Subject: Tender for spreading drones, village machinery pools

Good morning,

Our state farm machinery agency lends equipment to village cooperatives. We plan to tender for 2,000 battery drones a year: folding six-rotor machines that carry a granule hopper over a disc spreader, with four nozzle rods for later spraying.

Each must carry 20 kg of fertiliser (about 0.8 kg per litre), hover with it for 7 minutes on one battery, and spread at least 20 kg a minute. For gusts we want full lift of at least 1.8 times the take-off weight. The spray lines must deliver 8 litres a minute at 3.5 bar; the liquid tank comes in another tender.

We already own the batteries: 51.8 V, 22 Ah, 550 A at most, 7 kg, in a case 116 x 234 x 306 mm with its plug facing down. They must change without tools.

The drones travel on pickups. Folded, with the propeller blades off, one may take 1,300 x 750 mm of floor, and one person must unfold it without tools. Two people lift it, so it may weigh 36 kg empty, with battery and spreader. The filling mouth may stand no more than 1,050 mm above the ground. It must stand on a 15 degree slope and take a level touchdown at twice its loaded weight.

It will meet rain, fertiliser dust and daily rinsing.

We can pay about 6,000 dollars each without battery. We know you as a plastics moulder with a small metal shop. Your technical manager tells us that you run no carbon-filled nylon, and that long solid nylon sections come out with voids from 6.8 mm thick. Please design within that.

Regards,
Procurement, State Farm Machinery Agency

# The design

**How much lift**

I take 32 kg empty. With 20 kg of fertiliser that is 52 kg or 510 N, so each rotor holds 85 N in hover. I size rotors and arms for 170 N each, 1,020 N in all.

The battery stores 22 Ah x 51.8 V = 1,140 Wh. Hover is put at 7.8 kW, so 7 minutes take 910 Wh, or 80% of it.

**Propeller size against the pickup floor**

Each propeller is 710 mm across. The side rotors stand 869 mm apart, which leaves 159 mm between tips. A 34 inch propeller would hover on less power. But even if the side arms grow until the folded machine fills 1,300 mm, its tips pass within about 50 mm, so I keep 28 inch.

The side arms fold along the body, the rear pair forward and the front pair rearward. Laid side by side, the outer pair would stand about 50 mm further out, widen the pack to some 720 mm over the motors, and lengthen the overhang of their hinges. Instead the front arms lie at 642 mm and the rear at 698 mm, and the 40 mm tubes cross with 16 mm between them. Nose and tail arms fold down.

**Hopper and battery between two rails**

20 kg of fertiliser fills 25 litres. A box of the present head's plan, standing on the rails, would need 347 mm of height and reach 1,038 mm before it had a neck or lid. So the hopper drops between the rails. Its waist holds 13.7 litres, the head 10.1 up to its slope and the part above about 4. The mouth stands at 916 mm.

The battery drops in behind it, onto a bent sheet tray, between four guides. Its socket's board floats on rubber mounts, and the pack meets the tray before its plug bottoms.

Two 6063-T6 box rails, 45 x 70 x 2 mm, join the ends. With full front thrust and no relief from weight, the moment at the rear frame's mouth is 170 x (0.968 + 2 x 0.507) = 337 N m. On two rails of 8,685 mm3 that is 19 MPa.

The end frames could be carbon plates with milled clamps. At 2,000 a year and this price I mould each as one webbed tub in PA6-GF30, with arm and rail sockets included. Walls are 3.5 mm and webs 2.5 mm; slides form the sockets.

**An arm joint that closes by hand**

A side arm's tube carries 170 N x 0.633 m = 108 N m where it leaves the hinge. A carbon tube 40 x 37 mm has 1,683 mm3, so 64 MPa. The same tube in aluminium would weigh 0.33 kg instead of 0.19.

A toggle latch is quicker but adds metal pieces to six hinges. I split a threaded barrel lengthwise between the body's half and the arm's half, and close it with one moulded sleeve nut. Four turns free the nut, which then slides up the tube. Lift presses the end arms into the fixed half.

The hinge's 44 mm hollow shank sits in the frame. At its foot, 170 N x 0.733 m = 125 N m gives about 18 MPa nominal; an R4 round leads the bending into the fork. Disc springs brake the fold with 4.6 N m. A folded end arm needs about 1.3 N m: 1.4 kg of motor pod, whose centre hangs some 95 mm inboard of the pivot.

**Propellers from glass-filled nylon**

The void limit rules out a thick root, so the blade leaves its pivot as a flat bar 32 mm wide and at most 6.6 mm thick. In hover, 42.5 N acting 213 mm from the pivot gives 8.5 N m at 14 mm out. On about 220 mm3 that is 38 MPa, before centrifugal relief.

The motors are bought 96 mm outrunners that drive directly. Hover takes 3.3 N m at 3,100 rpm against 4 N m rated. Twice the thrust needs 4,400 rpm and 6.7 N m against 8 N m peak. Two sealed 6901 bearings carry each shaft. A die-cast aluminium cup clamps on the tube, carries the motor and holds the controller bedded in heat-conducting silicone.

**Twenty kilograms in a minute**

Two windows under the hopper open 2,240 mm2. At 20 kg a minute the granules pass at 0.19 m/s. A stirring pin turns above the windows.

The 250 mm disc runs at 1,300 rpm. Its vanes throw at 16.6 m/s, which takes 0.333 kg/s x 16.6² = 92 W, or 0.68 N m against 1 N m rated.

The gate needs a quarter turn. Even if the granules pressed like a liquid, 12 N on the windows with friction of 0.5 would ask 0.25 N m. A 2 N m servo through 26 and 78 teeth gives nearly 6 N m, which leaves force for a trapped grain. Gate and pinion are stainless steel because fertiliser lies on them.

**Legs inside the transport width**

The skids stand 600 mm apart and measure 644 mm over their foam. With the centre of mass below 700 mm, the machine tips at atan(300/700) = 23 degrees.

A touchdown at 2 g puts 255 N on each leg if all four share it evenly. With the ground pushing at the middle of the foam, the skid bends at the leg with 255 N x 0.212 m = 54 N m, or 117 MPa in 22 x 1.5 mm tube. If the crossbar did nothing, the leg's top would see 255 N x 0.135 m = 34 N m, or 74 MPa. 6061-T6 yields at about 240 MPa. Tubes are sawn and drilled; their joints are nylon mouldings.

**Current, signals and liquid**

Hover draws 150 A. Peak torque takes 84 A a rotor, 504 A in all, within the battery's 550 A. Two 16 mm2 leads a pole run through the rails to a distribution board. The rotors have no fuses, since a blown one would stop a rotor in flight; pumps, spreader and power module have them.

Each arm's leads lie coiled in the tube, so that folding draws on the coil. Two bought pumps, 5 L/min and 0.35 MPa each, feed the rods. The hoses cross the side hinges on the pivot's line and end in swivel elbows.

**Building it and keeping it going**

Rails go into the front frame, then the rear frame, tray, guides and catches. The landing gear follows, then six arms built aside, each bolted into its socket. Boards, leads, pumps and covers come next, then hopper, spreader, propellers and battery.

In the field, three thumb screws and one plug free the spreader, two catches then release the hopper, and a sprung latch frees the battery. To fold, the rear rods swing up and the rear arms go first.

**Check against the brief**

- 20 kg payload: the hopper holds more than 27 litres against 25. Met.
- 7 minutes' hover: met by calculation; to be flown.
- Lift of 1.8 times weight: 2.0 by calculation, if the voltage holds. 4,400 rpm takes 44 V before losses, so the battery's drop under load must be worked out; to be tested with the structure.
- 20 kg a minute: to be tested.
- 8 L/min at 3.5 bar: not shown. The pumps are rated 10 L/min together, but their 0.35 MPa leaves nothing for losses in the hoses. Pumps of higher pressure must be chosen; to be tested at pressure.
- Battery: a case of your size fits if its upright edges are bevelled by 12 mm, as I drew them, and changes without tools. I also drew the plug in a hood behind it, with a ledge for the latch. Please send a drawing of yours; if it differs, guides, socket and latch must change.
- Folded floor without blades: 1,142 x 644 mm. Met.
- Unfolding by one person without tools: the arms and rods, yes. Propellers taken off for transport go back on with screws that need a key, so missed there. Each needs a hub that locks onto its motor by hand; its hold at full speed must be tested, and it adds cost and weight.
- 36 kg empty: 32 kg estimated; the first machine must be weighed.
- Filling height: 916 mm, or 923 over the lid. Met.
- 15 degree slope: 23 degrees. Met.
- 2 g touchdown: the tubes hold; moulded joints to be tested.
- Rain, dust and rinsing: the hinges' pivot screws and disc springs are blackened steel and would rust, so they must become stainless; all to be tested.
- Void limit and no carbon-filled nylon: blade root 6.6 mm, glass-filled. Met on paper by only 0.2 mm, so the first blades are to be cut open.
- 6,000 dollars: not costed; that must come before our offer. Moulded frames, side hinges and blades and sawn tube serve it; the cast end hinge roots add a tool.

Two places could drop the machine or throw a blade. The end hinge's round is estimated at 41 MPa in hover and 81 MPa at full thrust. The nylon's strength is 110 MPa, but only 35 to 40 in fatigue. Both end hinge roots are therefore die-cast in aluminium and painted, good for about 140 MPa in fatigue, at the price of a tool and 0.24 kg. A bore formed in the blade's mould would leave a weld line behind it, at the most stressed place, so the root is moulded solid and the bore drilled. Hover's 38 MPa is still near the nylon's fatigue limit and full thrust doubles it, so the neck must grow wider than 32 mm, as voids bar a thicker one. The model lacks this yet. I don't accept the blades until they pass an endurance run at hover thrust with repeated bursts to full.

The other weak spots stay open. The front frame may let its motors rise 17 mm at full thrust; if flight control can't bear that, its webs must be deepened. The battery socket is rated 250 A continuous, so the flight controller must limit full thrust to seconds. The boards are sized for the rated load, and their heating at 504 A must be worked out. The lid's catches hold lightly, and their lead-in is unproven, so the keepers need deeper barbs, and closing the lid over them must be tried. The cast hinge roots keep the mouldings' draft of 0.6 degrees, which is slim for aluminium, so the caster must confirm it before the tool is cut.

The blades' wider neck and endurance run hold up the release, and no machine should fly before them. The propeller hubs that lock by hand must be ready before we deliver; you won't find them in the model that follows.

design.py (build123d, millimetres) builds the pieces and their assembly, and ends with product, the parts list, where each made piece names the folder of its shop programs. Its other words: bodies: what moves as one, the first standing still; joins: how the copies of a body hold; joints: a tree, each at 0 in the pose drawn; stops: copies that meet at the end of a range; couples: gears, screws, belts and cables; cables: drawn only; order: each copy with the way it comes from, and how far; show: about six seconds of the product at work; limbs: a latch, tab or flap that bends as part of its piece; carries: the load of its use; yearly: how many are made in a year; spec: the ratings, loads, sizes and flows of such a product; drives: what moves each axis; tools: tool points with their payload; balances: it walks, flies, swims or balances. Part 1 of 5:

FILE: design.py
"""Folding six-rotor agricultural drone, 20 litre class, with granule hopper, disc spreader and four nozzle rods."""

import math
from collections import defaultdict
from functools import cache

from build123d import *


# x runs from nose to tail and -y is the left side. Outlines are given for the left half.
WALL, DRAFT, SLIDE_DRAFT, RIB = 3, 1, 0.6, 2
SHUT_OFF = 3  # draft of the edges along which a mould's cavity shuts on its core
FRAME_WALL, WEB = 3.5, 2.5
CORNER_R, COVER_R, RIB_R = 1, 1.2, 0.6  # inside rounds of the mouldings; larger ones would leave lumps where the frames' webs meet
CORNER_TURN, CREASE_TURN = 55, 33  # a wall turns by more than this at a corner, and at a crease between two facets
CLEAR = {3: 3.4, 4: 4.5, 5: 5.5, 6: 6.6}  # ISO 273 clearance holes
DRILL_POINT = 0.3  # of the diameter, at 118 degrees
PILOT = {2.9: 2.4, 3.9: 3.2}  # for thread-forming screws
GLUE = 0.2  # play of a bonded seat

# Rails and landing gear
RAIL_W, RAIL_H, RAIL_WALL, RAIL_R, RAIL_L = 45, 70, 2, 3, 350
RAIL_X, RAIL_Y, RAIL_Z, RAIL_LAND, RAIL_PLAY = 29, 152.5, 646, 57, 0.25
RAIL_WAY = (24, 48, -143, 642)  # the cables' window in a rail socket's floor: size and place
FLOOR_Z, DECK_Z, TAIL_Z = 607, 685, 730
SEAL_T, SEAL_GAP = 2, 1.4  # foam tape under both covers, free and squeezed
REAR_RIM = TAIL_Z - SEAL_GAP
HALF_W, BAY_Y = 180, 125.5
LEG_PITCH, LEG_LEAN, LEG_D, TUBE_WALL = 288, 13, 22, 1.5
LEG_XS = (RAIL_X - LEG_PITCH / 2, RAIL_X + LEG_PITCH / 2)
LEG_BOLTS = [(x, y) for x in (-22, 22) for y in (-14, 14)]
# Crush sleeves on the bolts through the rails: diameter, wall, length; and their holes
LEG_SLEEVE, CROSS_SLEEVE = (8, 1.2, RAIL_H - RAIL_WALL), (6, 0.8, HALF_W - BAY_Y)
SLEEVE_HOLE, CROSS_SLEEVE_HOLE = 8.2, 6.2
SKID_Y, SKID_L, SLEEVE_D, SLEEVE_L = 300, 916, 44, 204
SKID_Z, SLEEVE_WALL = SLEEVE_D / 2, (SLEEVE_D - LEG_D + 0.6) / 2
CROSS_D, CROSS_Z = 20, 218
TEE_WALL, TEE_RUN, TEE_BRANCH, TEE_SEAT, SLIT, SHELL_GAP = 3.5, 62, 56, 14, 2, 1
EAR_T, EAR_OUT, TEE_PINCH, TEE_PIN, TEE_BORE = 4, 8.5, 45, 22, 22.5
SOCKET_L, SOCKET_SEAT, FLANGE_T, SOCKET_PINCH, SOCKET_PIN, SOCKET_PAD = 64, 8, 4.5, 54, 34, 14.8
LEAN = math.radians(LEG_LEAN)
LEG_TOP = (FLOOR_Z - SKID_Z) / math.cos(LEAN)
LEG_L = round(LEG_TOP - TEE_SEAT - SOCKET_SEAT, 1)
CROSS_AT = (CROSS_Z - SKID_Z) / math.cos(LEAN)
CROSS_SEAT, CROSS_PIN = 17, 28
CROSS_L = round(2 * (SKID_Y - CROSS_AT * math.sin(LEAN) - CROSS_SEAT), 1)
SADDLE_BACK, SADDLE_PINCH = -CROSS_D / 2 - 5, CROSS_D / 2 + 6
SADDLE_L, SADDLE_SCREWS = 72, [(y, z) for y in (-27, 27) for z in (-19, 19)]
RADAR = (31, 96, 68)
RADAR_DROP = 8

# Neighbouring rotors turn opposite ways, as the flight controller needs.
# Arms: name: (hinge station, heading, roll that turns the hinge's +Y to the folding side, reach, fold, rotor sense)
SIDE_REACH, END_REACH, FOLD_STOP = 715, 520, 108
ARMS = {
    "nose": ((-384, 0, 683), 180, -90, END_REACH, FOLD_STOP, 1),
    "front left": ((-222, -224, 642), -108, 0, SIDE_REACH, 108, -1),
    "rear left": ((253, -226, 698), -76, 180, SIDE_REACH, 104, 1),
    "tail": ((380, 0, 683), 0, -90, END_REACH, FOLD_STOP, -1),
    "rear right": ((253, 226, 698), 76, 0, SIDE_REACH, 104, 1),
    "front right": ((-222, 224, 642), 108, 180, SIDE_REACH, 108, -1),
}
ARM_D, ARM_BORE, TUBE_START = 40, 37, -8
SHANK, SHANK_END, MOUTH, SHANK_PLAY = 44, -72, -18, 0.3  # the root's square shank
SHANK_R, SHANK_LEAD = 4, 1  # the round at its foot leads the arm's bending into the fork
SHANK_CORE, SHANK_CORE_R = 38, 0.8  # so wide that the foot moulds without a lump
MOUTH_BEVEL = 35  # degrees: each socket's mouth opens to clear that foot
WEDGE = 18.6  # a side root's folding flank runs about square to the rails, along the socket's slide
SOCKET_WALL = 4
SOCKET_HALF = SHANK / 2 + SOCKET_WALL
ROOT_BOLTS, ROOT_WASHER = [(-34, 11), (-61, -11)], (5.3, 15, 1.2)  # along and across the shank
ROOT_SLEEVE = (8, 1.2, 2 * SOCKET_HALF - 0.4)  # so short that the washers close the socket on the shank before they meet it
ROOT_GROMMET, ROOT_GROMMET_Z = 26, -2  # passes an XT90 plug
PIVOT_Y, LUG_R, LUG_T, CHEEK_T, CROSS_BOLT = 29, 11, 5, 4.5, 11  # the fork's inside
LUG_IN, EYE_D, EYE_CORE = 17.3, 18, 7.5  # each lug and cheek has an eye 7 long, cored and then drilled
PIVOT_D, PIVOT_L, PIVOT_BORE, PIVOT_BOSS, PIVOT_WASHER = 8, 70, 8.1, 31.5, 1.6  # ISO 7379 shoulder screw
SPRINGS, SPRING_D, SPRING_T = 6, 18, 0.8  # 7.8 free and 5.4 fitted: 820 N on the lugs brake the fold with 4.6 N m
SPRING_STACK = PIVOT_L - 2 * PIVOT_BOSS - PIVOT_WASHER
THREAD_D, THREAD_PITCH, THREAD_FROM, THREAD_TO, SHELL_END = 52, 4, 43, 59, 82  # the sleeve thread
FORK_FRONT, CONE_FROM, CONE_R, CONE = 38, 73, 22.3, 6  # the nut tightens on the cone, 5 short of the fork
BARREL_D, FOOT_R = 48, 6  # the arm's half within the fork; the round at the foot of the root's half shell, where the thread has run out
THREAD_DEPTH, THREAD_TIP, THREAD_PLAY = 1.5, 1.2, 0.2
ROOT_NECK = THREAD_D - 2 * THREAD_DEPTH - 0.2
THREAD_TURNS = (THREAD_TO - THREAD_FROM) // THREAD_PITCH + 2
NUT_THREAD = THREAD_TURNS * THREAD_PITCH  # two turns past the shells' thread, so that the cone is what stops the nut
CROSS_FLATS, RING_END, STOP_Y, HORN_W = (-22, 23.2), 20, 27, 11
TUBE_SLEEVE = (8, 0.9, CROSS_FLATS[1] - CROSS_FLATS[0])  # on the cross bolt, through ring and tube
SPLIT, HINGE_BORE = 0.03, ARM_D + 0.2
JAW_FROM, JAW_GAP = 61, 0.6  # past the thread the shells stand apart, so that the nut closes them on the tube
FORK_IN = BARREL_D / 2 + 0.15
FORK_OUT = FORK_IN + CHEEK_T
NUT_D, NUT_L, NUT_RIBS, NUT_TRAVEL = 57, 52, 18, 52
BRAKE_AT, BRAKE_CORD, BRAKE_GROOVE = 45, 2, (43.3, 2.5)  # an O-ring in the nut's nose drags on the tube and keeps the nut from working back
CLIP_Z, CLIP_RISE, CLIP_BOLT, FOLDED_Y, CLIP_FOOT = 670, 28, 10, 262, 5
CLIP_WALL, CLIP_W, CLIP_XS = 6.5, 24, (LEG_XS[0], 170)

# Motor pods, about the point where the rotor's axis meets the arm's
POD_BOTTOM, POD_TOP, POD_D, POD_WALL, FIN_H = -29, 27, 92, 2.5, 5
CLAMP_FROM, CLAMP_TO, CLAMP_D, CLAMP_BOLTS, CLAMP_BOLT_Z, CLAMP_EAR = -86, -45, 48, (-78, -60), 28.5, 9
EAR_TOP = 46
RELIEF_X, RELIEF_W = -50, 2  # a saw cut down to the tube's axis frees the ears from the cup; the pinch screws take 1 N m
CLAMP_BORE = ARM_D + 0.1
CLAMP_PIN, CLAMP_PAD = -68, -26  # a screw from below reaches into the tube and sets the rotor's axis upright
LAMP_FACE, LAMP_BORE, LAMP_D = 50, 30, 42
MOTOR_D, MOTOR_PCD, MOTOR_FLANGE, MOTOR_TOP = 96, 104, 4, 74
HUB_T, HUB_W, HUB_PCD, HUB_PILOT, BLADE_PIVOT, SHIM_T = 3, 28, 18, 8, 30, 1.4
ROOT_D, ROOT_T, BLADE_FOLD, SPACER_D = 32, 6.6, 108, 24
ROOT_FLAT = ROOT_D / 2 - 0.3  # from the pivot to the flat on which the blade's gate is trimmed
ROOT_RAMP = (3, 0.3)  # width and fall: from each washer's seat down to the neck, so that no step lies across the blade
BUSH = (6.1, 10, 10)  # the pivot screw clamps it between the plates; the blade turns on it under a wave washer
HUB_TOP = MOTOR_TOP + 2 * HUB_T + BUSH[2]
BLADE_Z = MOTOR_TOP + HUB_T + SHIM_T + ROOT_T / 2
# 28 inch propeller: distance from the pivot, leading edge, trailing edge, pitch angle, thickness, thickness at the edges
# The neck leaves the root disc as a flat bar and turns into the aerofoil further out
BLADE = [(0, 15.8, -15.8, 0, 6.2, 5.6), (10, 15.8, -15.8, 0, 6.4, 6.4), (25, 16, -19, 5, 6.6, 6), (45, 16.5, -29, 15, 6.6, 3.4), (65, 18, -43, 19, 6.2, 1.2),
         (85, 19, -49, 20, 5, 0.9), (165, 17, -37, 16, 3.6, 0.9), (325, 10, -13, 10, 1.8, 0.9)]
EDGE_CROWN = 0.06  # of an edge's thickness: both edges are crowned, for draft
BLADE_STEP, CAMBER = 20, 0.0028  # camber: of the chord, for each degree of pitch
PROPELLER_TURN = dict(zip(ARMS, (92, 92, 94, 86, 88, 89)))

# Nozzle rods
ROD_AT, ROD_OFFSET, ROD_DROP, ROD_D, ROD_SWING = 532, 40, 219, 14, 180
ROD_SKEW = 12  # the branch lies square to the flight path; the rod swings up away from its arm on a friction pivot
KNUCKLE_D, KNUCKLE_W, KNUCKLE_NECK, KNUCKLE_SEAT, KNUCKLE_L, INLET_Z, INLET_FACE = 22, 18, 16.4, 24, 44, -18, 13
ELBOW_AT, ELBOW_L = 13, 22  # a swivel elbow, parallel to the pivot, keeps the hose straight while the rod swings
BAND_W, BAND_WALL, BAND_SHIFT = 30, 3, 5
BRANCH_D, BRANCH_SPAN, BRANCH_R, BRANCH_DROP, BRANCH_SEAT, PIPE_WALL = 12, 104, 30, 44, 7, 1.5

# Front frame and nose cover: corners of their facets
FRONT_BACK, PRONG_END, PRONG_FLOOR = -157, -85, -157.5
# Webs carry the arms' bending to the rails and across the tub, under the board
FRONT_WEBS = [((-159, -128), (-350, -128), 684), ((-310, -23.5), (-159, -23.5), 654), ((-222, 0), (-222, -128), 652), ((-222, -128), (-222, -147), 667)]
NOSE_KNEE = [(-310, 650), (-268, 650), (-310, 664)]  # from the nose socket down to its two webs, seen from the side
FLOOR_RIBS = [((-296, -90), (-160, -90)), ((-288, -130), (-160, -130)), ((-222, -90), (-222, -143)), ((-244, -90), (-244, -170)), ((-266, -90), (-266, -150)),
              ((-200, -90), (-200, -150))]
SPRUE_PAD = (-170, 0, FLOOR_Z - 5)  # level with the ribs' crests
DRAIN_D, FRONT_DRAINS, REAR_DRAINS = 3, [(-166, -60), (-229, -60), (-215, 0), (-229, 0)], [(204, -90), (220, -100), (229, -30)]
RIM_BREAK, RIM_CORNER, RIM_TIP, CHIN = (-240, -HALF_W, DECK_Z), (-352, -130, 750), (-390, 0, 772), (-325, 0, FLOOR_Z)
CREASE, COVER_BACK_Z, COVER_WALL = (-200, -130, 801), 760, 2.5
COVER_SLOT = 5  # under each cover screw's head: 1 mm each way for the unlike shrinkage of cover and frame
NOSE_POSTS = [(-194, s * 173.2, DECK_Z + SEAL_GAP) for s in (-1, 1)] + [(-356, s * 62, 757) for s in (-1, 1)]
SHELF_END, SHELF_RIBS, COUPLING_X, METER_Y, METER_SCREW = -105, (26, 38), -128, 62, 14
BOARD_X, BOARD_Z, BOARD_L, BOARD_W, BOARD_T = -231, 658, 118, 190, 2
STACK_HOLES = [(x, y) for x in (-48, 48) for y in (-42, 42)]
PLATE_L, PLATE_W, PLATE_T, STANDOFF = 108, 122, 2, 30
TRAY_D, TRAY_X, TRAY_SCREWS, TRAY_FOOT = 76, -335, [(21.5, -20), (21.5, 20)], 722  # in the nose, where the compass is furthest from the battery's leads
TRAY_HOLES = [(TRAY_X + x, y) for x, y in TRAY_SCREWS]
ROW_Y, TERMINAL_XS = 80, (21, 46)
SOCKETS = {"nose": (-49, -1), "front left": (-35, -1), "rear left": (-21, -1), "power module": (-8, -1), "left pump": (3, -1),
           "front right": (-49, 1), "rear right": (-35, 1), "tail": (-21, 1), "spreader": (-8, 1), "right pump": (3, 1)}
PUMP, PUMP_X, PUMP_Y = (123, 76, 52), -226, 44
PUMP_SCREWS = [(x, y) for x in (-40, 40) for y in (-32, 32)]
CAMERA_X, CAMERA_SCREW = -299, 20
GROMMET_X, GROMMET_Y, GROMMET_HOLE = -178, 111, 20
RADAR_LEAD, LEAD_HOLE = (204, 116), 7
ANTENNA, CAP_SCREWS = (-186, -204), [(-224, -190), (-164, -195)]

# Rear frame, tail cover and battery
REAR_FRONT, BAY_BACK, RAIL_FLOOR, TAIL_END = 64, 193, 210, 361.5
KEEL = ((215, FLOOR_Z), (290, 657))
# Webs tie the side sockets to each other, to the tail socket and to the rails
BAY_WEB = WEB / 2 - BAY_Y - FRAME_WALL  # flush with the bay's side wall
REAR_WEBS = [((211.8, -72), (211.8, -178), 724), ((317, -24), (257, -149), 708), ((195, BAY_WEB), (212, BAY_WEB), REAR_RIM), ((195, -71.7), (342, -71.7), 708)]
WING_GUSSETS = [(222, -212), (271, -200), (284, -196)]  # under the rear wings: x, and how far out they reach
FLUTE_XS, FLUTE_ZS, FLUTE_W, FLUTE_DEEP = (72, 178), (703, 717), 7, 1.2  # two flutes along each flank, under the cover
REAR_PLAN = [(299, -154), (343, -68), (TAIL_END, -46)]
TAIL_RIM = [(63, -181), (200, -181), (300, -154.5), (344, -68)]
TAIL_RIDGE = [(70, -156), (198, -156), (280, -135), (318, -62)]
TAIL_WING = [(176, -172), (205, -225.5), (298, -225.5), (300, -150), (240, -140)]
TAIL_DECK = [(50, -114), (205, -114), (290, -98), (340, -90)]
TAIL_BUMP = [(225, -66), (347, -68), (370, -52), (376, -8)]
TAIL_CROWN = [(290, -40), (333, -40.7), (345, -32.4), (348.7, -5.3)]
TAIL_RIDGE_Z, TAIL_DECK_Z, TAIL_CROWN_Z, TAIL_WING_Z = 755, 747, 757, 738
TAIL_FEET = {(x, s * y, z): foot for x, y, z, foot in ((100, 164, 714, DECK_Z), (242, 181, 732, 724), (353, 0, 739.5, 709)) for s in (-1, 1)}
TAIL_POSTS = list(TAIL_FEET)
BATTERY, BATTERY_X, BATTERY_Z = (116, 234, 306), 131, 483
BATTERY_CHAMFER, BATTERY_PLAY = 12, 0.5
CORNER_X, CORNER_Z, CORNER_L, CORNER_SCREWS = 49, 609, 238, (18, 84)  # the battery's guides reach the bay's mouth
CORNER_HOLES = [(BATTERY_X + s * CORNER_X, CORNER_Z - down) for s in (-1, 1) for down in CORNER_SCREWS]
TRAY_T, TRAY_R, TRAY_FROM, TRAY_TO, TRAY_TOP = 2, 2, 72, 192, 680
TRAY_BOLTS = (BATTERY_X - CORNER_X, CLIP_XS[1] - CLIP_BOLT, CLIP_XS[1] + CLIP_BOLT)
YOKE_FROM, YOKE_HALF, YOKE_PLAY, TRIM_T, TRIM_DEEP = 28, 134, 1, 1.5, 6  # the tray's floor reaches round the hopper's waist
TRAY_SLOTS, TRAY_SLOT = [(x, y) for x in (-34, 0, 34) for y in (-72, 0, 72)], (46, 12)
INLET_X, INLET_BOARD_Z, INLET_L, INLET_W = 229, 706, 60, 116  # the battery socket's board
PEDESTAL = (BAY_BACK + 5, 262, 69.5, 688)  # the pocket under it: front, back, half width and height
INLET_HOLES = [(x, y) for x in (-24, 24) for y in (-52, 52)]
BOBBIN = (8, 8)  # the board floats on four rubber mounts, so that the guides and not the plug carry the battery
INLET_FOOT = INLET_BOARD_Z - BOBBIN[1]
ROOF_X, ROOF_Z, ROOF_T = 230, 726, 3.5  # the terminal cover
ROOF_FOOT, ROOF_SCREWS = 724.5, [(238, -68), (238, 68)]
LATCH_X, LATCH_T, LATCH_W, LATCH_Z, LATCH_BARB, LATCH_BEND = 226.5, 2, 24, 764, 4.2, 5.5  # the battery's latch
PLUG_X, PLUG_PITCH, PLUG_PIN, INLET_TERMINAL, POLE_YS = -18, 20, 8.2, 18, (13, 34)
XT90, XT30 = (10.9, 5.6, 10.4, 21, 18), (5, 1.8, 5.2, 10.2, 9)  # pitch, pin, and the socket's three sizes
TERMINAL_ROWS, TERMINAL_PITCH, TERMINAL_PIN = 6, 2.54, 1.6  # the 36-pin M6 terminal
GUIDE_X, GUIDE_L, GUIDE_SCREW = 0, 60, 18
HOOK_X, HOOK_W, HOOK_FOOT, HOOK_SCREW, HOOK_BEND = -52, 28, 4.5, 8, 5  # a sprung catch on each rail holds the hopper down
LEDGE_Z, LEDGE_DEEP, LEDGE_PLAY = 598, 6.5, 0.4
GROOVE = [(0, -4.5), (1.3, -1.3), (4.5, -0.1), (LEDGE_DEEP, 0), (8, 1.5), (8, 9), (0, 25)]  # round the hopper's waist, for the catches: depth and height

# Hopper: height, front, back, half width, corner radius
HOPPER_WALL, SHOULDER_Z, HOPPER_TOP = 3, 691, 916
HOPPER_BEVEL = 0.7  # of the corner radius, on the head
HOPPER = [(314, -104, 58, 120, 14), (SHOULDER_Z - 3, -104, 58, 120, 14), (SHOULDER_Z, -107, 58, 123, 15)]
HOPPER_HEAD = [(SHOULDER_Z, -149, 58, 172, 22), (SHOULDER_Z + 6, -154, 58, 178, 26), (836, -154, 58, 178, 26), (856, -146, 50, 169, 24),
               (878, -122, 26, 142, 17), (HOPPER_TOP, -122, 26, 142, 17)]
NECK_D, NECK_TOP, NECK_END = 116, 256, 230
LID_X, LID_L, LID_W, LID_R, LID_H, LID_WALL, GASKET_T = -48, 162, 298, 20, 14, 2.5, 6
GASKET_SQUEEZE = 2
LID_TOP = HOPPER_TOP + GASKET_T - GASKET_SQUEEZE + LID_WALL
HINGE_X, HINGE_Z, HINGE_Y, LID_LUG = -88, -9, 45, 4  # the lid's hinges
CATCH_Y, CATCH_W, CATCH_L, CATCH_T, CATCH_LIP = 96, 28, 41, 2, 15
KEEPER_Z, KEEPER_W, KEEPER_H, KEEPER_SCREW, BARB = -31, 16, 7, 4.5, 2.5

# Spreader
SPREADER_X, SPREADER_DECK, SHROUD_WALL, COLLAR_TOP = -22, 222, 2.5, 254
SHROUD = [(166, 148), (165.8, 156), (84, 170), (80.5, 174), (80, 190), (77, 193), (71, 194), (70, SPREADER_DECK)]
RIM_BEAD = (2.2, 3)  # width and height
COLLAR_R = 1  # the round at the collar's flange leaves room for the screws' heads
COLLAR_PCD, COLLAR_PINCH, COLLAR_EAR, COLLAR_JAW = 131, 244, NECK_D / 2 + 12.5, 6.7
DOG_ANGLES, DOG_FACE = (45, 225), NECK_D / 2 + 6  # two thumb screws reach through the collar into the neck and a third pinches it
BUMPER_Y = 40  # two ribs of the shroud stand close behind the front crossbar
MODULE, GATE_TEETH, PINION_TEETH, BACKLASH = 1.5, 78, 26, 0.25
GATE_T, GATE_HUB, WINDOW, PINION_T = 4, 38, (31, 52, 74), 5
PINION_Y = MODULE * (GATE_TEETH + PINION_TEETH) / 2
DISC_LEAD = (28, PINION_Y + 17)
SERVO_SCREWS = [(x, y) for x in (-14, 34) for y in (-5, 5)]  # standard servo, 48 x 10
SPINNER_Z = SPREADER_DECK - SHROUD_WALL - GATE_T - 0.5
SPINNER_D, SPINNER_H, SPINNER_PCD = 60, 34, 22
DISC_D, DISC_Z, VANES, VANE_H = 250, 128, 6, 15  # the vanes throw under the skirt
STIRRER_D, STIRRER_L, STIRRER_Z = 4, 80, 16.5  # a pin through the motor's shaft, over the windows

SUB = Mode.SUBTRACT


# ---------------------------------------------------------------- outlines and features

def rect(x0, x1, y0, y1):
    return [(x0, y0), (x1, y0), (x1, y1), (x0, y1)]


def centred(w, h, x=0, y=0):
    return rect(x - w / 2, x + w / 2, y - h / 2, y + h / 2)


def flipped(points):
    return [(x, -y) for x, y in reversed(points)]


def whole(half):
    return half + [p for p in flipped(half) if p[1]]


def polar(r, degrees):
    return (r * math.cos(math.radians(degrees)), r * math.sin(math.radians(degrees)))


def bolt_circle(d, count=4, start=45):
    return [polar(d / 2, start + 360 * k / count) for k in range(count)]


def taper(height, draft=DRAFT):
    return abs(height) * math.tan(math.radians(draft))


def inset(points, by):
    """The outline with every side moved inward."""
    sides = list(zip(points, points[1:] + points[:1]))
    sense = math.copysign(1, sum(a[0] * b[1] - a[1] * b[0] for a, b in sides))
    normals = [Vector(a[1] - b[1], b[0] - a[0]).normalized() * sense for a, b in sides]
    moves = [(m + n) * (by / (1 + m.dot(n))) for m, n in zip(normals[-1:] + normals, normals)]
    return [(x + move.X, y + move.Y) for (x, y), move in zip(points, moves)]


def outline(points, z, r=0):
    wire = Wire.make_polygon([(x, y, z) for x, y in points])
    if not r:
        return wire
    face = Face(wire)
    return face.fillet_2d(r, face.vertices()).outer_wire()


def lofted(*levels):
    """Flat facets between outlines of as many corners, each given as (points, z)."""
    rings = [[Vector(x, y, z) for x, y in points] for points, z in levels]
    facets = [rings[0], rings[-1]]
    for low, high in zip(rings, rings[1:]):
        for k in range(len(low)):
            a, b, c, d = low[k - 1], low[k], high[k], high[k - 1]
            if abs((b - a).cross(c - a).normalized().dot(d - a)) < 1e-7:
                facets.append([a, b, c, d])
            else:
                facets += [[a, b, c], [a, c, d]] if a.Y + b.Y < 0 else [[a, b, d], [b, c, d]]
    return Solid(Shell([Face(Wire.make_polygon(corners)) for corners in facets]))


def prism(points, z0, z1, draft=DRAFT, r=0, on=Plane.XY):
    """An outline with corners of radius r, drawn from z0 to z1 and narrowing by the draft on its way."""
    if draft and not r:
        return lofted((points, z0), (inset(points, taper(z1 - z0, draft)), z1)).moved(on.location)
    solid = Solid.extrude(Face(outline(points, z0, r)), (0, 0, z1 - z0))
    if draft:
        sides = [face for face in solid.faces() if abs(face.normal_at().Z) < 0.5]
        solid = solid.draft(sides, Plane((0, 0, z0), z_dir=(0, 0, z1 - z0)), draft)
    return solid.moved(on.location)


def slab(points, half, draft=DRAFT, r=0, on=Plane.XY):
    """An outline drawn both ways from a parting plane."""
    return prism(points, 0, half, draft, r, on).fuse(prism(points, 0, -half, draft, r, on))


def block(x0, x1, y0, y1, z0, z1, r=0):
    return prism(rect(x0, x1, y0, y1), z0, z1, 0, r)


def turned(profile, at=(0, 0), on=Plane.XY):
    """A profile of (radius, height) revolved about the plane's normal."""
    face = Face(Wire.make_polygon([(r, 0, z) for r, z in profile]))
    return Solid.revolve(face, 360, Axis.Z).moved(on.location * Pos(*at))


def peg(d, z0, z1, at=(0, 0), draft=0, on=Plane.XY):
    """A round boss or hole, d across at z0."""
    return turned([(0, z0), (d / 2, z0), (d / 2 - taper(z1 - z0, draft), z1), (0, z1)], at, on)


def seat(d, floor, mouth, at=(0, 0), on=Plane.XY, lead=0.8):
    """A bore with a lead-in at its mouth."""
    back = math.copysign(lead, mouth - floor)
    return turned([(0, floor), (d / 2, floor), (d / 2, mouth - back), (d / 2 + lead, mouth), (0, mouth)], at, on)


def tube_seat(d, floor, mouth, drilled, on=Plane.XY):
    """A gripping seat: cored small, with a lead-in, and drilled to size."""
    out = math.copysign(1, mouth - floor)
    core = turned([(0, floor), (d / 2 - 0.9, floor), (d / 2 - 0.2, mouth - out), (d / 2 + 0.8, mouth), (0, mouth)], on=on)
    return core.fuse(turned([(0, floor - out * DRILL_POINT * d), (d / 2, floor), (d / 2, mouth), (0, mouth)], on=on)) if drilled else core


def rib(a, b, z0, z1, t=RIB):
    """A rib from a to b, t thick at its crest z1."""
    n = Vector(a[1] - b[1], b[0] - a[0]).normalized() * (t / 2)
    return prism([(a[0] - n.X, a[1] - n.Y), (b[0] - n.X, b[1] - n.Y), (b[0] + n.X, b[1] + n.Y), (a[0] + n.X, a[1] + n.Y)], z1, z0, -SLIDE_DRAFT)


def pair(solid):
    return [solid, solid.mirror(Plane.XZ)]


def faceted(facets, inside):
    """The body within planes, each given by three corners on the left side and how far it is moved in."""
    body = Solid.make_box(900, 900, 900, Plane(Vector(inside) - Vector(450, 450, 450)))
    for corners, depth in facets:
        a, b, c = map(Vector, corners)
        n = (b - a).cross(c - a).normalized()
        n = n if n.dot(Vector(inside) - a) > 0 else -n
        for s in (1, -1) if abs(n.Y) > 1e-6 else (1,):
            at = a + n * depth
            body = body.split(Plane((at.X, s * at.Y, at.Z), z_dir=(n.X, s * n.Y, n.Z)), Keep.TOP)
    return body


def inside_corners(part, turn=CORNER_TURN, step=WALL):
    """The sharp inside edges where two walls meet; smaller turns and lower steps are left out."""
    sides = defaultdict(list)
    for face in part.faces():
        for edge in face.edges():
            sides[edge].append((face, edge))
    corners = ShapeList()
    for (a, edge), (b, _) in (faces for faces in sides.values() if len(faces) == 2):
        at, along = edge @ 0.5, edge % 0.5
        m, n = a.normal_at(at), b.normal_at(at)
        if m.get_angle(n) > turn and m.cross(n).dot(along) < 0:
            if max(a.distance_to(at + m.cross(along) * step), b.distance_to(at - n.cross(along) * step)) < 0.4:
                corners.append(edge)
    return corners


def long_creases(part):
    return inside_corners(part, CREASE_TURN).filter_by(lambda edge: edge.length > 20)


def insert_hole(x, y, z, depth=9):
    """For an M3 x 5 heat-set insert, cored on below it."""
    return turned([(0, z), (2, z), (2, z - 6), (1.7, z - 6.3), (1.7 - taper(depth - 6, SLIDE_DRAFT), z - depth), (0, z - depth)], (x, y))


def station(arm):
    """An arm's own frame: X outward along it from the hinge, Z up."""
    at, heading = ARMS[arm][:2]
    return Pos(*at) * Rot(0, 0, heading)


def point(frame, x=0, y=0, z=0):
    return tuple((frame * Pos(x, y, z)).position)


def way(frame, x=0, y=0, z=0):
    return tuple(Vector(point(frame, x, y, z)) - frame.position)


def hinge_frame(arm):
    """The station, rolled so that Y points to the folding side and Z along the pivot."""
    return station(arm) * Rot(ARMS[arm][2], 0, 0)


def root_bolts(arm):
    side_arm = ARMS[arm][3] == SIDE_REACH
    return [point(hinge_frame(arm), x, *((across, 0) if side_arm else (0, across)))[:2] for x, across in ROOT_BOLTS]


# ---------------------------------------------------------------- centre frame

def socket_sides(arm, x, half):
    """A socket's two sides at x."""
    _, _, roll, reach, *_ = ARMS[arm]
    flare = [WEDGE if reach == SIDE_REACH and roll == side else SLIDE_DRAFT for side in (180, 0)]
    return [s * (half + (x - SHANK_END) * math.tan(math.radians(angle))) for s, angle in zip((-1, 1), flare)]


def socket_plan(arm, x0, x1, half):
    (a, b), (c, d) = socket_sides(arm, x0, half), socket_sides(arm, x1, half)
    return [(x0, a), (x1, c), (x1, d), (x0, b)]


def socket_block(arm):
    """The walls round a hinge root's shank, standing on the floor."""
    plan = socket_plan(arm, SHANK_END - WALL, MOUTH + 5, SOCKET_HALF - 1)
    return prism(plan, SOCKET_HALF, FLOOR_Z - ARMS[arm][0][2], -SLIDE_DRAFT).moved(station(arm))


def socket_taper(arm, x0, x1, grow=(0, 0)):
    sections = []
    for x, more in zip((x0, x1), grow):
        half = (SHANK + SHANK_PLAY) / 2 - taper(MOUTH - SHANK_END, SLIDE_DRAFT) + more
        height = half + taper(x - SHANK_END, SLIDE_DRAFT)
        sections.append((rect(*socket_sides(arm, x, half), -height, height), x))
    return lofted(*sections).moved(station(arm) * Plane.YZ.location)


def socket_mouth(arm):
    """The bevel that clears the round at the shank's foot. It runs out in the socket's rounded corners."""
    return socket_taper(arm, MOUTH - SHANK_R - CORNER_R, MOUTH, (-taper(CORNER_R, MOUTH_BEVEL), taper(SHANK_R, MOUTH_BEVEL)))


def socket_bore(arm):
    """The tapered seat of the shank, and the cable way through its depth stop and the web behind it."""
    end, heading = point(station(arm), SHANK_END), 90 * round(ARMS[arm][1] / 90)
    cable_way = peg(ROOT_GROMMET + 1, 6, -31 if "front" in arm else -10.5, draft=DRAFT, on=Plane(end, z_dir=(*polar(1, heading), 0)))
    return socket_taper(arm, SHANK_END, MOUTH + 1).fuse(cable_way)


def rail_bore(end, mouth, floor):
    """The left rail's socket: drafted, with straight lands under the bolts, depth stops for the rail's end and a window for the cables."""
    size, out = centred(RAIL_W + 2 * RAIL_PLAY, RAIL_H + 2 * RAIL_PLAY + 0.2, -RAIL_Y, RAIL_Z), math.copysign(1, mouth - end)
    bore = prism(size, floor, mouth, -SLIDE_DRAFT, on=Plane.YZ).fuse(prism(centred(*RAIL_WAY), floor, floor - 7 * out, r=6, on=Plane.YZ))
    for y in {y for _, y in LEG_BOLTS}:
        for s in (-1, 1):
            z = RAIL_Z + s * (RAIL_H / 2 + RAIL_PLAY)
            land = [(floor, z), (end + out * RAIL_LAND, z), (end + out * (RAIL_LAND + 4), z + s * 1.5), (floor, z + s * 1.5)]
            stop = prism(centred(2.5, 5, -RAIL_Y - y, z), end, floor, -DRAFT, on=Plane.YZ)
            bore = bore.cut(prism(land, RAIL_Y + 0.6 * y, RAIL_Y + 2 * y, 0, on=Plane.XZ), stop)
    return bore


def webs(lines):
    """Ribs that stand on the floor, each (from, to, height of its crest), and their mirror images."""
    return [side for a, b, top in lines for side in pair(rib(a, b, FLOOR_Z, top, WEB))]


def front_wing():
    at = station("front left")
    return [point(at, -60, -27.5)[:2], point(at, MOUTH - 0.5, -27.5)[:2], point(at, MOUTH - 0.5, 54)[:2], (-146, -HALF_W + 2.5), (-200, -160)]


def wing_pocket(grow=0):
    """Over the left socket, for its outer bolt and the antenna's nut."""
    _, front, *_ = front_wing()
    back = point(station("front left"), MOUTH - 0.5, 44)[:2]
    plan = [(front[0] + 7, -HALF_W + 3.7), front, back, (back[0], -HALF_W + 3.7)]
    return prism(inset(plan, FRAME_WALL - grow), DECK_Z + 1, ARMS["front left"][0][2] + SOCKET_HALF - grow)


def antenna_notch():
    """The lead's way over the tub's wall, closed by the cover's seal."""
    return rib((ANTENNA[0], -HALF_W - 2), (ANTENNA[0], -HALF_W + 6), DECK_Z + 1, DECK_Z - 2.2, 2.2)


def front_hull(wall):
    """The front tub's faceted hull, open upward."""
    lean = taper(DECK_Z - FLOOR_Z)
    back, foot = (FRONT_BACK, -HALF_W, DECK_Z), (RIM_BREAK[0] + lean, -HALF_W + lean, FLOOR_Z)
    facets = [(back, RIM_BREAK, foot), (RIM_BREAK, RIM_CORNER, foot), (RIM_CORNER, RIM_TIP, CHIN),
              (back, (FRONT_BACK, 0, DECK_Z), (FRONT_BACK - lean, 0, FLOOR_Z)), (foot, CHIN, (0, 0, FLOOR_Z))]
    return faceted([(f, wall) for f in facets], (BOARD_X, 0, DECK_Z))


def above_front_rim(gap=0):
    x, z, rise = RIM_BREAK[0], DECK_Z + gap, (RIM_CORNER[2] - DECK_Z) / (RIM_BREAK[0] - RIM_CORNER[0])
    return prism([(100, z), (x, z), (x - 500, z + 500 * rise), (x - 500, 1300), (100, 1300)], -500, 500, 0, on=Plane.XZ)


def floor_screws():
    pumps = [(PUMP_X + x, s * PUMP_Y + y) for s in (-1, 1) for x, y in PUMP_SCREWS]
    return pumps + [(CAMERA_X, s * CAMERA_SCREW) for s in (-1, 1)]


def bolt_pads(x, half, top):
    """Nearly upright seats on both flanks of a rail socket, for the arm clips and the battery tray."""
    over = taper(top - CLIP_Z - 7, SLIDE_DRAFT)
    pads = [prism(rect(x - half, x + half, y, y + 2.6), top, CLIP_Z - 12, SLIDE_DRAFT) for y in (-HALF_W - over, -BAY_Y + over - 2.6)]
    return [side for pad in pads for side in pair(pad)]


def leg_bolts(leg_x):
    return [(leg_x + x, s * RAIL_Y + y) for s in (-1, 1) for x, y in LEG_BOLTS]


def jig_holes(leg_x, across):
    """The holes that pass through a rail: upright for the leg, across for clip and tray."""
    upright = [peg(CLEAR[5], FLOOR_Z, DECK_Z, at) for at in leg_bolts(leg_x)]
    return upright + [peg(CROSS_SLEEVE_HOLE, s * (BAY_Y - 3), s * (HALF_W + 1), (x, CLIP_Z), on=Plane.XZ) for x in across for s in (-1, 1)]


def root_bolt_holes(arm):
    z = ARMS[arm][0][2]
    return [peg(SLEEVE_HOLE, z + s * 20, z + s * (SOCKET_HALF + 1), at, -SLIDE_DRAFT) for at in root_bolts(arm) for s in (-1, 1)]


@cache
def make_front_frame(drilled=True):
    sides, nose = ("front left", "front right"), station("nose")
    floor, stack = FLOOR_Z + FRAME_WALL, [(BOARD_X + x, y) for x, y in STACK_HOLES]
    with BuildPart() as room:  # webs and bosses
        add(front_hull(FRAME_WALL))
        add([socket_block(arm) for arm in (*sides, "nose")], mode=SUB)
        add(webs(FRONT_WEBS), mode=SUB)
        add(pair(rib(*FRONT_WEBS[1][:2], 650, 664, 2.2) & prism(NOSE_KNEE, 0, 50, 0, on=Plane.XZ)), mode=SUB)
        add([peg(9, BOARD_Z, FLOOR_Z, at, -DRAFT) for at in stack], mode=SUB)
        add([peg(8, TRAY_FOOT, DECK_Z, at, -SLIDE_DRAFT) for at in TRAY_HOLES], mode=SUB)
        add([peg(8, floor + 10, FLOOR_Z, at, -DRAFT) for at in floor_screws()], mode=SUB)
    with BuildPart() as frame:
        add(front_hull(0))
        add(above_front_rim(), mode=SUB)
        add(pair(prism(front_wing(), DECK_Z, FLOOR_Z)))
        add(pair(prism(rect(FRONT_BACK - 4, PRONG_END, -HALF_W, -BAY_Y), DECK_Z, FLOOR_Z)))
        add(prism(rect(SHANK_END + 8, MOUTH - 0.5, -SOCKET_HALF - 1, SOCKET_HALF + 1), SOCKET_HALF, -SOCKET_HALF).moved(nose))
        # The shelf ties the rail sockets together, and its ribs are the hopper's front stop
        add(prism(rect(FRONT_BACK - 2, SHELF_END, -BAY_Y - 2, BAY_Y + 2), DECK_Z, DECK_Z - WALL))
        gusset = prism([(FRONT_BACK - 3, DECK_Z - 1), (SHELF_END, DECK_Z - 1), (SHELF_END, RAIL_Z), (FRONT_BACK - 3, floor)], -200, 200, 0, on=Plane.XZ)
        add([s for y in SHELF_RIBS for s in pair(rib((FRONT_BACK - 5, y), (SHELF_END - 1, y), DECK_Z, floor, 1.6) & gusset)])
        add([s for a, b in FLOOR_RIBS for s in pair(rib(a, b, FLOOR_Z + 1, SPRUE_PAD[2]))] + [peg(6, SPRUE_PAD[2], FLOOR_Z + 1, SPRUE_PAD[:2], -DRAFT)])
        add(room.part, mode=SUB)
        add(pair(wing_pocket()), mode=SUB)
        add(pair(prism([(-174.7, -179.5), (-174.7, -215), (-168, -217), (-151.5, -179.5)], DECK_Z - FRAME_WALL, FLOOR_Z - 1, -SLIDE_DRAFT)), mode=SUB)
        add(pair(peg(7, DECK_Z, DECK_Z - 18, CAP_SCREWS[0], -DRAFT)) + pair(peg(7, DECK_Z, DECK_Z - 10, CAP_SCREWS[1], DRAFT)))
        add([peg(8, z, z - 45, (x, y), -SLIDE_DRAFT) & front_hull(1) for x, y, z in NOSE_POSTS])
        # Pads under the hopper's shoulder
        add([s for x in (-10, 0, 10) for s in pair(rib((LEG_XS[0] + x, -130), (LEG_XS[0] + x, -168), DECK_Z - 1, SHOULDER_Z, 2.5))])
        add(bolt_pads(LEG_XS[0], 18, DECK_Z))
        add(pair(rail_bore(RAIL_X - RAIL_L / 2, PRONG_END + 1, PRONG_FLOOR)), mode=SUB)
        for arm in (*sides, "nose"):
            add(socket_bore(arm), mode=SUB)
            pocket = socket_plan(arm, SHANK_END + 0.1, MOUTH - (5.5 if arm in sides else 18), SHANK / 2 - 0.5)
            add(prism(pocket, -SOCKET_HALF, FLOOR_Z - ARMS[arm][0][2] - 1, -SLIDE_DRAFT).moved(station(arm)), mode=SUB)
        # The nose socket's roof runs out to nothing at the keel line, and has no room for a round
        fillet(inside_corners(frame.part, CREASE_TURN).filter_by(lambda edge: edge.distance_to(point(nose, MOUTH, 0, SOCKET_HALF)) > CORNER_R), CORNER_R)
        add([socket_mouth(arm) for arm in (*sides, "nose")], mode=SUB)
        add([hole for arm in (*sides, "nose") for hole in root_bolt_holes(arm)], mode=SUB)
        add([insert_hole(*at, BOARD_Z) for at in stack] + [peg(4.5, BOARD_Z - 12, FLOOR_Z - 1, at, -DRAFT) for at in stack], mode=SUB)
        add([insert_hole(*at, TRAY_FOOT, 12) for at in TRAY_HOLES], mode=SUB)
        add([insert_hole(x, y, z, 19 if z < TAIL_Z else 28) for x, y, z in NOSE_POSTS], mode=SUB)
        add([s for at in CAP_SCREWS for s in pair(peg(PILOT[2.9], DECK_Z, DECK_Z - 16, at))], mode=SUB)
        add(pair(antenna_notch()), mode=SUB)
        add([peg(PILOT[3.9], FLOOR_Z, FLOOR_Z + 11.5, at) for at in floor_screws()], mode=SUB)
        add(pair(peg(GROMMET_HOLE, FLOOR_Z, floor + 1, (GROMMET_X, GROMMET_Y))), mode=SUB)
        add([peg(DRAIN_D, FLOOR_Z, floor + 1, at, DRAFT) for at in whole(FRONT_DRAINS)], mode=SUB)
        add(peg(16.4, DECK_Z - 5, DECK_Z, (COUPLING_X, 0)), mode=SUB)
        add([peg(CLEAR[3], DECK_Z - 5, DECK_Z, (COUPLING_X, s * METER_Y + k * METER_SCREW)) for s in (-1, 1) for k in (-1, 1)], mode=SUB)
        if drilled:
            add(jig_holes(LEG_XS[0], [CLIP_XS[0] + s * CLIP_BOLT for s in (-1, 1)]), mode=SUB)
    return frame.part


def rear_plan():
    at = station("rear left")
    wing = [point(at, MOUTH - 0.5, y)[:2] for y in (socket_sides("rear left", MOUTH, SOCKET_HALF + 0.3)[0], 49)]
    return whole([(BAY_BACK, -BAY_Y), (REAR_FRONT, -BAY_Y), (REAR_FRONT, -HALF_W), (wing[0][0] + 3, -HALF_W), *wing, *REAR_PLAN])


def rear_hull(wall):
    """The rear tub: a U round the battery, its keel rising to the tail, with high wings and a pedestal for the socket board."""
    (x0, z0), (x1, z1) = KEEL
    under = [prism(inset([(x0 - (x1 - x0), 2 * z0 - z1), (420, 2 * z0 - z1), (420, z1), (x1, z1)], -wall), -300, 300, 0, on=Plane.XZ)]
    wing_z = ARMS["rear left"][0][2] - SOCKET_HALF
    flush = SHANK_END - WALL - taper(2 * SOCKET_HALF - FRAME_WALL, SLIDE_DRAFT) + FRAME_WALL  # the socket's back wall runs on down to the keel
    zone = [(185, -260), (330, -260), (330, -148.5), *(point(station("rear left"), flush, y)[:2] for y in (32, -22)), (214, -HALF_W - 0.2), (185, -HALF_W - 0.2)]
    under += pair(prism(inset(zone, -wall), wing_z + wall, FLOOR_Z - 5, -SLIDE_DRAFT))
    front, back, half, top = PEDESTAL
    under.append(prism(inset(rect(front, back, -half, half), -wall), top + wall, FLOOR_Z - 5, -SLIDE_DRAFT))
    return prism(inset(rear_plan(), wall), REAR_RIM, FLOOR_Z + wall, SLIDE_DRAFT).cut(*under)


def battery_ramp(above=False):
    """At the bay's open side, it leads the battery's foot back onto the guides."""
    (x0, z0), (x1, z1) = (HOPPER_HEAD[0][2] + 2.4, REAR_RIM), (TRAY_FROM - 0.4, 698)
    section = [(x0, z0), (x1, z1), (x1 + taper(z0 - z1, SHUT_OFF), z0)] if above else [(x0 - 1.2, z0), (x0, z0), (x1, z1), (x1 - 3, z1 - 1.2), (x0 - 1.1, z0 - 6)]
    return prism(section, 100, 140, 0, on=Plane.XZ) & prism(rect(50, 80, -129, -107), REAR_RIM, DECK_Z, SHUT_OFF)

@cache
def make_rear_frame(drilled=True):
    arms, rail_end = ("rear left", "rear right", "tail"), RAIL_X + RAIL_L / 2
    wing_z, mounts = ARMS["rear left"][0][2] - SOCKET_HALF, [(INLET_X + x, y) for x, y in INLET_HOLES]
    with BuildPart() as room:  # webs and bosses
        add(rear_hull(FRAME_WALL))
        add(pair(prism(rect(REAR_FRONT - 5, RAIL_FLOOR + 2, -HALF_W, -BAY_Y - 1), DECK_Z, FLOOR_Z, -SLIDE_DRAFT)), mode=SUB)
        add([socket_block(arm) for arm in arms], mode=SUB)
        add(webs(REAR_WEBS), mode=SUB)
        add([s for x in (84, 126, 173) for s in pair(rib((x, -HALF_W), (x, -BAY_Y), DECK_Z - 1, DECK_Z + 24))], mode=SUB)
        add([peg(8, INLET_FOOT, PEDESTAL[3], at, -DRAFT) for at in mounts], mode=SUB)
        add([peg(8, ROOF_FOOT, PEDESTAL[3], at, -SLIDE_DRAFT) for at in ROOF_SCREWS], mode=SUB)
    with BuildPart() as frame:
        add(rear_hull(0))
        for x, y in WING_GUSSETS:
            gusset = prism([(y, wing_z + 1), (-146, wing_z + 1), (-146, KEEL[0][1] + 0.7 * (x - KEEL[0][0]))], x - 5, x + 5, 0, on=Plane.YZ)
            add(pair(rib((x, y), (x, -146), wing_z + 1, FLOOR_Z) & gusset))
        add(room.part, mode=SUB)
        add([peg(8, z, foot - 1, (x, y), -SLIDE_DRAFT) for (x, y, z), foot in TAIL_FEET.items()])
        horn = prism([(-194, REAR_RIM), (-225, REAR_RIM), (-224, 692), (-194, 673)], 280, 310, 0, on=Plane.YZ)
        add(pair(rib((294, -195), (294, -230), TAIL_Z, 670) & horn))
        add(pair(rail_bore(rail_end, REAR_FRONT - 1, RAIL_FLOOR)) + [socket_bore(arm) for arm in arms], mode=SUB)
        fillet(inside_corners(frame.part), CORNER_R)
        add(pair(prism([(184, -HALF_W + 1), (208, -214), (210, -HALF_W + 1)], REAR_RIM, REAR_RIM - WALL)))
        # Stops behind the hopper's head
        add(pair(rib((HOPPER_HEAD[0][2] + 1.5, 144), (REAR_FRONT + 1.5, 144), REAR_RIM, SHOULDER_Z + 4, 2.5)) + pair(battery_ramp()))
        add(bolt_pads(CLIP_XS[1], 18, REAR_RIM) + bolt_pads(TRAY_BOLTS[0], 8, REAR_RIM))
        for z in FLUTE_ZS:
            add(pair(prism(rect(*FLUTE_XS, z - FLUTE_W / 2, z + FLUTE_W / 2), HALF_W + 1, HALF_W - FLUTE_DEEP, 10, on=Plane.XZ)), mode=SUB)
        add([socket_mouth(arm) for arm in arms], mode=SUB)
        add([hole for arm in arms for hole in root_bolt_holes(arm)], mode=SUB)
        add([insert_hole(x, y, z, z - foot) for (x, y, z), foot in TAIL_FEET.items()], mode=SUB)
        add([insert_hole(*at, INLET_FOOT, 7) for at in mounts] + [insert_hole(*at, ROOF_FOOT, 33) for at in ROOF_SCREWS], mode=SUB)
        add(peg(LEAD_HOLE, FLOOR_Z, FLOOR_Z + FRAME_WALL, RADAR_LEAD), mode=SUB)
        add([s for at in REAR_DRAINS for s in pair(peg(DRAIN_D, INLET_FOOT, FLOOR_Z, at, -SLIDE_DRAFT))], mode=SUB)
        if drilled:
            add(jig_holes(LEG_XS[1], TRAY_BOLTS), mode=SUB)
    return frame.part


def rail_holes():
    """Upright bolt holes, cross holes and the pilot holes of tank guide and catch, along the rail from its middle."""
    upright = [(leg + x - RAIL_X, y) for leg in LEG_XS for x, y in LEG_BOLTS]
    across = [x - RAIL_X for x in (CLIP_XS[0] - CLIP_BOLT, CLIP_XS[0] + CLIP_BOLT, *TRAY_BOLTS)]
    return upright, across, [x + s * screw - RAIL_X for x, screw in ((GUIDE_X, GUIDE_SCREW), (HOOK_X, HOOK_SCREW)) for s in (-1, 1)]


@cache
def make_rail():
    upright, across, guide = rail_holes()
    with BuildPart() as rail:
        with BuildSketch(Plane.YZ):
            RectangleRounded(RAIL_W, RAIL_H, RAIL_R)
            RectangleRounded(RAIL_W - 2 * RAIL_WALL, RAIL_H - 2 * RAIL_WALL, RAIL_R - RAIL_WALL, mode=SUB)
        extrude(amount=RAIL_L / 2, both=True)
        with Locations(*upright):
            Hole(CLEAR[5] / 2)
        add([peg(SLEEVE_HOLE, 0, RAIL_H, at) for at in upright], mode=SUB)
        add([peg(CLEAR[6], -RAIL_W, RAIL_W, (x, CLIP_Z - RAIL_Z), on=Plane.XZ) for x in across], mode=SUB)
        add([peg(PILOT[2.9], 0, RAIL_H, (x, 0)) for x in guide], mode=SUB)
    return rail.part


@cache
def make_leg_bolt_sleeve():
    return plain_tube(*LEG_SLEEVE)


@cache
def make_cross_bolt_sleeve():
    return plain_tube(*CROSS_SLEEVE)


@cache
def make_tank_guide():
    """Lies on the rail's top: its ribs carry the hopper's shoulder, and its ramps centre the hopper's waist."""
    top, reach = SHOULDER_Z - RAIL_Z - RAIL_H / 2, RAIL_Y - HOPPER[0][3] - 0.5
    with BuildPart() as guide:
        add(prism(rect(-GUIDE_L / 2, GUIDE_L / 2, -14, reach), 0, WALL, r=3))
        add(prism(rect(-GUIDE_L / 2 + 4, GUIDE_L / 2 - 4, RAIL_W / 2 + 0.1, RAIL_W / 2 + 3.1), 0, -16))
        ramp = prism([(-14, 0), (reach, 0), (reach, WALL), (reach - 9, top + 0.5), (-14, top + 0.5)], -GUIDE_L, GUIDE_L, 0, on=Plane.YZ)
        add([rib((x, -12), (x, reach - 2), 1, top, 2.5) & ramp for x in (-26, -9, 9, 26)])
        fillet(inside_corners(guide.part), COVER_R)
        with Locations((-GUIDE_SCREW, 0), (GUIDE_SCREW, 0)):
            Hole(CLEAR[3] / 2)
    return guide.part


HOOK_FACE = RAIL_Y - HOPPER[0][3]


@cache
def make_tank_catch(drilled=True):
    """Its foot lies on the rail's top and its blade hangs inboard (+Y), with a barb over the hopper's ledge and a finger hook under the rail."""
    face, back, barb = HOOK_FACE, HOOK_FACE - WALL, LEDGE_Z + LEDGE_PLAY - RAIL_Z - RAIL_H / 2
    section = [(-6, 0), (back - 2, 0), (back, -2), (back, barb - 16), (back - 12, barb - 22), (back - 10.7, barb - 24.7), (face, barb - 18), (face, barb),
               (face + LEDGE_DEEP, barb), (face + LEDGE_DEEP, barb + 1), (face, barb + 11), (face, -1), (face - 5, HOOK_FOOT), (-6, HOOK_FOOT)]
    with BuildPart() as catch:
        add(slab(section, HOOK_W / 2, SLIDE_DRAFT, on=Plane.YZ))
        add([peg(2.4, 0, s * HOOK_W / 2, (face + 1.3, barb + 3.6), -SLIDE_DRAFT, Plane.YZ) for s in (-1, 1)], mode=SUB)
        if drilled:
            add([peg(CLEAR[3], -1, 6, (s * HOOK_SCREW, 0)) for s in (-1, 1)], mode=SUB)
    return catch.part


def yoke_notch(gap, z0, z1):
    """The hopper's waist, grown by a gap."""
    _, front, back, half, r = HOPPER[0]
    return block(front, back + gap, -half - gap, half + gap, z0, z1, r + gap)


def tray_yoke():
    """In the plane of the tray's floor, with a relief beside each bend."""
    inner = BAY_Y - TRAY_T - TRAY_R - 3
    plate = block(YOKE_FROM, TRAY_FROM - 3, -YOKE_HALF, YOKE_HALF, 0, TRAY_T, 4).fuse(block(TRAY_FROM - 4, TRAY_FROM + 1, -inner, inner, 0, TRAY_T))
    return plate.cut(yoke_notch(YOKE_PLAY + TRIM_T, -1, TRAY_T + 1))


@cache
def make_battery_tray():
    height = TRAY_TOP - BATTERY_Z + TRAY_T
    with BuildPart() as tray:
        with BuildSketch(Plane.YZ.offset(TRAY_FROM)):
            with Locations((0, height)):
                RectangleRounded(2 * BAY_Y, 2 * height, TRAY_R + TRAY_T)
                RectangleRounded(2 * (BAY_Y - TRAY_T), 2 * (height - TRAY_T), TRAY_R, mode=SUB)
                Rectangle(3 * BAY_Y, 2 * height, align=(Align.CENTER, Align.MIN), mode=SUB)
        extrude(amount=TRAY_TO - TRAY_FROM)
        add(tray_yoke())
        with BuildSketch():
            with Locations(*[(BATTERY_X + x, y) for x, y in TRAY_SLOTS]):
                SlotOverall(*TRAY_SLOT, rotation=90)
        extrude(amount=TRAY_T, mode=SUB)
        add([peg(CLEAR[4], -HALF_W, HALF_W, (x, CLIP_Z - BATTERY_Z + TRAY_T), on=Plane.XZ) for x in TRAY_BOLTS], mode=SUB)
        add([peg(CLEAR[3], -HALF_W, HALF_W, (x, z - BATTERY_Z + TRAY_T), on=Plane.XZ) for x, z in CORNER_HOLES], mode=SUB)
    return tray.part


@cache
def make_battery_guide():
    """Lies on the tray's side with Y upright, either way up. One fin bears on the battery's chamfer and one on its flank; the tray's bolt is sunk between them."""
    half, flank = CORNER_L / 2, BAY_Y - TRAY_T - BATTERY[1] / 2 - BATTERY_PLAY
    edge = CORNER_X - BATTERY[0] / 2 + BATTERY_CHAMFER - taper(BATTERY_PLAY, 22.5)
    bosses = [(0, s * y) for s in (-1, 1) for y in CORNER_SCREWS]
    with BuildPart() as guide:
        add(prism(rect(-10, 10, -half, half), 0, WALL, r=3))
        add([rib((x, 1 - half), (x, half - 1), 1, 20, 2.8) for x in (-6, 6)])
        add([peg(6.4, flank - 0.3, 1, at, -DRAFT) for at in bosses])
        add(prism([(edge, flank), (30, flank), (30, flank + 20), (edge - 20, flank + 20)], -half, half, 0, on=Plane.XZ), mode=SUB)
        add(pair(prism([(half, 1), (half, 25), (half - 50, 25)], -20, 20, 0, on=Plane.YZ)), mode=SUB)  # lead-in
        add([peg(PILOT[2.9], 0, flank, at) for at in bosses] + pair(peg(7.4, 0, WALL, (0, CLIP_Z - CORNER_Z), -DRAFT)), mode=SUB)
    return guide.part


def battery_latch():
    """A blade with a barb, whose ramp the battery's hood presses back, and a tab for the thumb over it."""
    face, tip, top = LATCH_X - taper(LATCH_Z - ROOF_Z), LATCH_X - LATCH_BARB, LATCH_Z + 18
    section = [(ROOF_X + 1, ROOF_Z), (LATCH_X, ROOF_Z), (face, LATCH_Z), (tip, LATCH_Z), (tip + 0.1, LATCH_Z + 1), (face - 0.4, LATCH_Z + 8), (face - 0.2, top),
               (face + LATCH_T - 0.3, top), (LATCH_X + LATCH_T, ROOF_Z + ROOF_T + 1.5), (ROOF_X, ROOF_Z + ROOF_T), (ROOF_X + 1, ROOF_Z + ROOF_T)]
    return prism(section, -LATCH_W, LATCH_W, 0, on=Plane.XZ) & prism(centred(30, LATCH_W, LATCH_X), ROOF_Z, top, SHUT_OFF)


@cache
def make_terminal_cover():
    """Roofs the battery's terminals, parts their poles and carries the battery's latch."""
    top, foot, half, back = ROOF_Z + ROOF_T, INLET_BOARD_Z + BOARD_T + 1.5, ROOF_SCREWS[1][1] + 7, INLET_X + INLET_L / 2 + 14
    with BuildPart() as cover:
        add(prism(rect(ROOF_X, back, -half, half), top, ROOF_Z, r=3))
        add(battery_latch())
        add(rib((ROOF_X + 6, 12 - half), (ROOF_X + 6, half - 12), top - 1, foot, 2.2))
        add(rib((ROOF_X + 6, 0), (back - 14, 0), top - 1, foot, 2.2))
        fillet(inside_corners(cover.part).filter_by_position(Axis.X, ROOF_X + 2, back), RIB_R)
        add([peg(12, top - 1, ROOF_FOOT, at, DRAFT) for at in ROOF_SCREWS])
        add([peg(7, ROOF_FOOT + WALL, top, at, -DRAFT) for at in ROOF_SCREWS] + [peg(CLEAR[3], top, ROOF_FOOT, at) for at in ROOF_SCREWS], mode=SUB)
    return cover.part


@cache
def make_wing_cap():
    _, front, back, *_ = front_wing()
    with BuildPart() as cap:
        with BuildSketch() as blank:
            Polygon((-236.5, -HALF_W - 0.5), front, back, (-147.5, -HALF_W - 0.5), align=None)
            fillet(blank.vertices(), 2)
            with Locations(*CAP_SCREWS):
                Circle(CLEAR[3] / 2, mode=SUB)
            with Locations(ANTENNA):
                Circle(CLEAR[6] / 2, mode=SUB)
        extrude(amount=PLATE_T)
    return cap.part


@cache
def make_arm_clip():
    """X points out from the frame's side. The C, of Shore 64 D polyurethane, opens outward and springs over the folded tube."""
    centre, r = (FOLDED_Y - HALF_W, CLIP_RISE), ARM_D / 2
    with BuildPart() as clip:
        add(slab(rect(0, CLIP_FOOT, -11, 11), CLIP_BOLT + 6, 0))
        stem = [(2, -9), (centre[0] - r + 3, CLIP_RISE - 13), (centre[0] - r - 1, CLIP_RISE + 2), (2, 9)]
        add(slab(stem, 5.5))
        add([prism(inset(stem, 3), s * 5.5, s * 1.5, 2) for s in (-1, 1)], mode=SUB)
        add([peg(ARM_D + 2 * CLIP_WALL, 0, s * CLIP_W / 2, centre, DRAFT) for s in (-1, 1)])
        add([peg(ARM_D, 0, s * CLIP_W, centre, -SLIDE_DRAFT) for s in (-1, 1)], mode=SUB)
        mouth = [(0, 0), polar(60, -60), (70, 0), polar(60, 60)]
        add(slab([(centre[0] + x, centre[1] + y) for x, y in mouth], CLIP_W, -DRAFT), mode=SUB)
        add([peg(CLEAR[4], -1, CLIP_FOOT + 1, (0, s * CLIP_BOLT), on=Plane.YZ) for s in (-1, 1)], mode=SUB)
    return clip.part


# ---------------------------------------------------------------- covers

def nose_skin(wall):
    back, eave = (FRONT_BACK, -HALF_W, DECK_Z), (FRONT_BACK - 2, 0, COVER_BACK_Z)
    facets = [(back, RIM_BREAK, CREASE), (RIM_BREAK, RIM_CORNER, CREASE), (RIM_CORNER, (RIM_TIP[0], 0, RIM_TIP[2] + 5), CREASE),
              (CREASE, (CREASE[0], 0, CREASE[2]), eave), (back, (FRONT_BACK, 0, DECK_Z), eave),
              (RIM_CORNER, RIM_TIP, (RIM_TIP[0] + 3, 0, RIM_TIP[2] + 10)), (CHIN, (0, 0, FLOOR_Z), (0, 1, FLOOR_Z))]
    return faceted([(f, wall) for f in facets], (BOARD_X, 0, COVER_BACK_Z))


def screw_well(x, y, z, grow=0):
    """The sunk seat of a cover screw; grown, the wall round it."""
    return peg(8 + 2 * grow, z + COVER_WALL - grow, z + 45, (x, y), -2)


def screw_slots(posts):
    """They point at the middle of the pattern, so that a cover stays centred however it shrinks."""
    middle = sum(map(Vector, posts), Vector()) / len(posts)
    with BuildSketch(mode=Mode.PRIVATE) as slot:
        SlotOverall(COVER_SLOT, CLEAR[3])
    through = Solid.extrude(slot.face(), (0, 0, 2 * COVER_WALL))
    return [through.moved(facing((x, y, z - 1), UP, (x - middle.X, y - middle.Y, 0))) for x, y, z in posts]
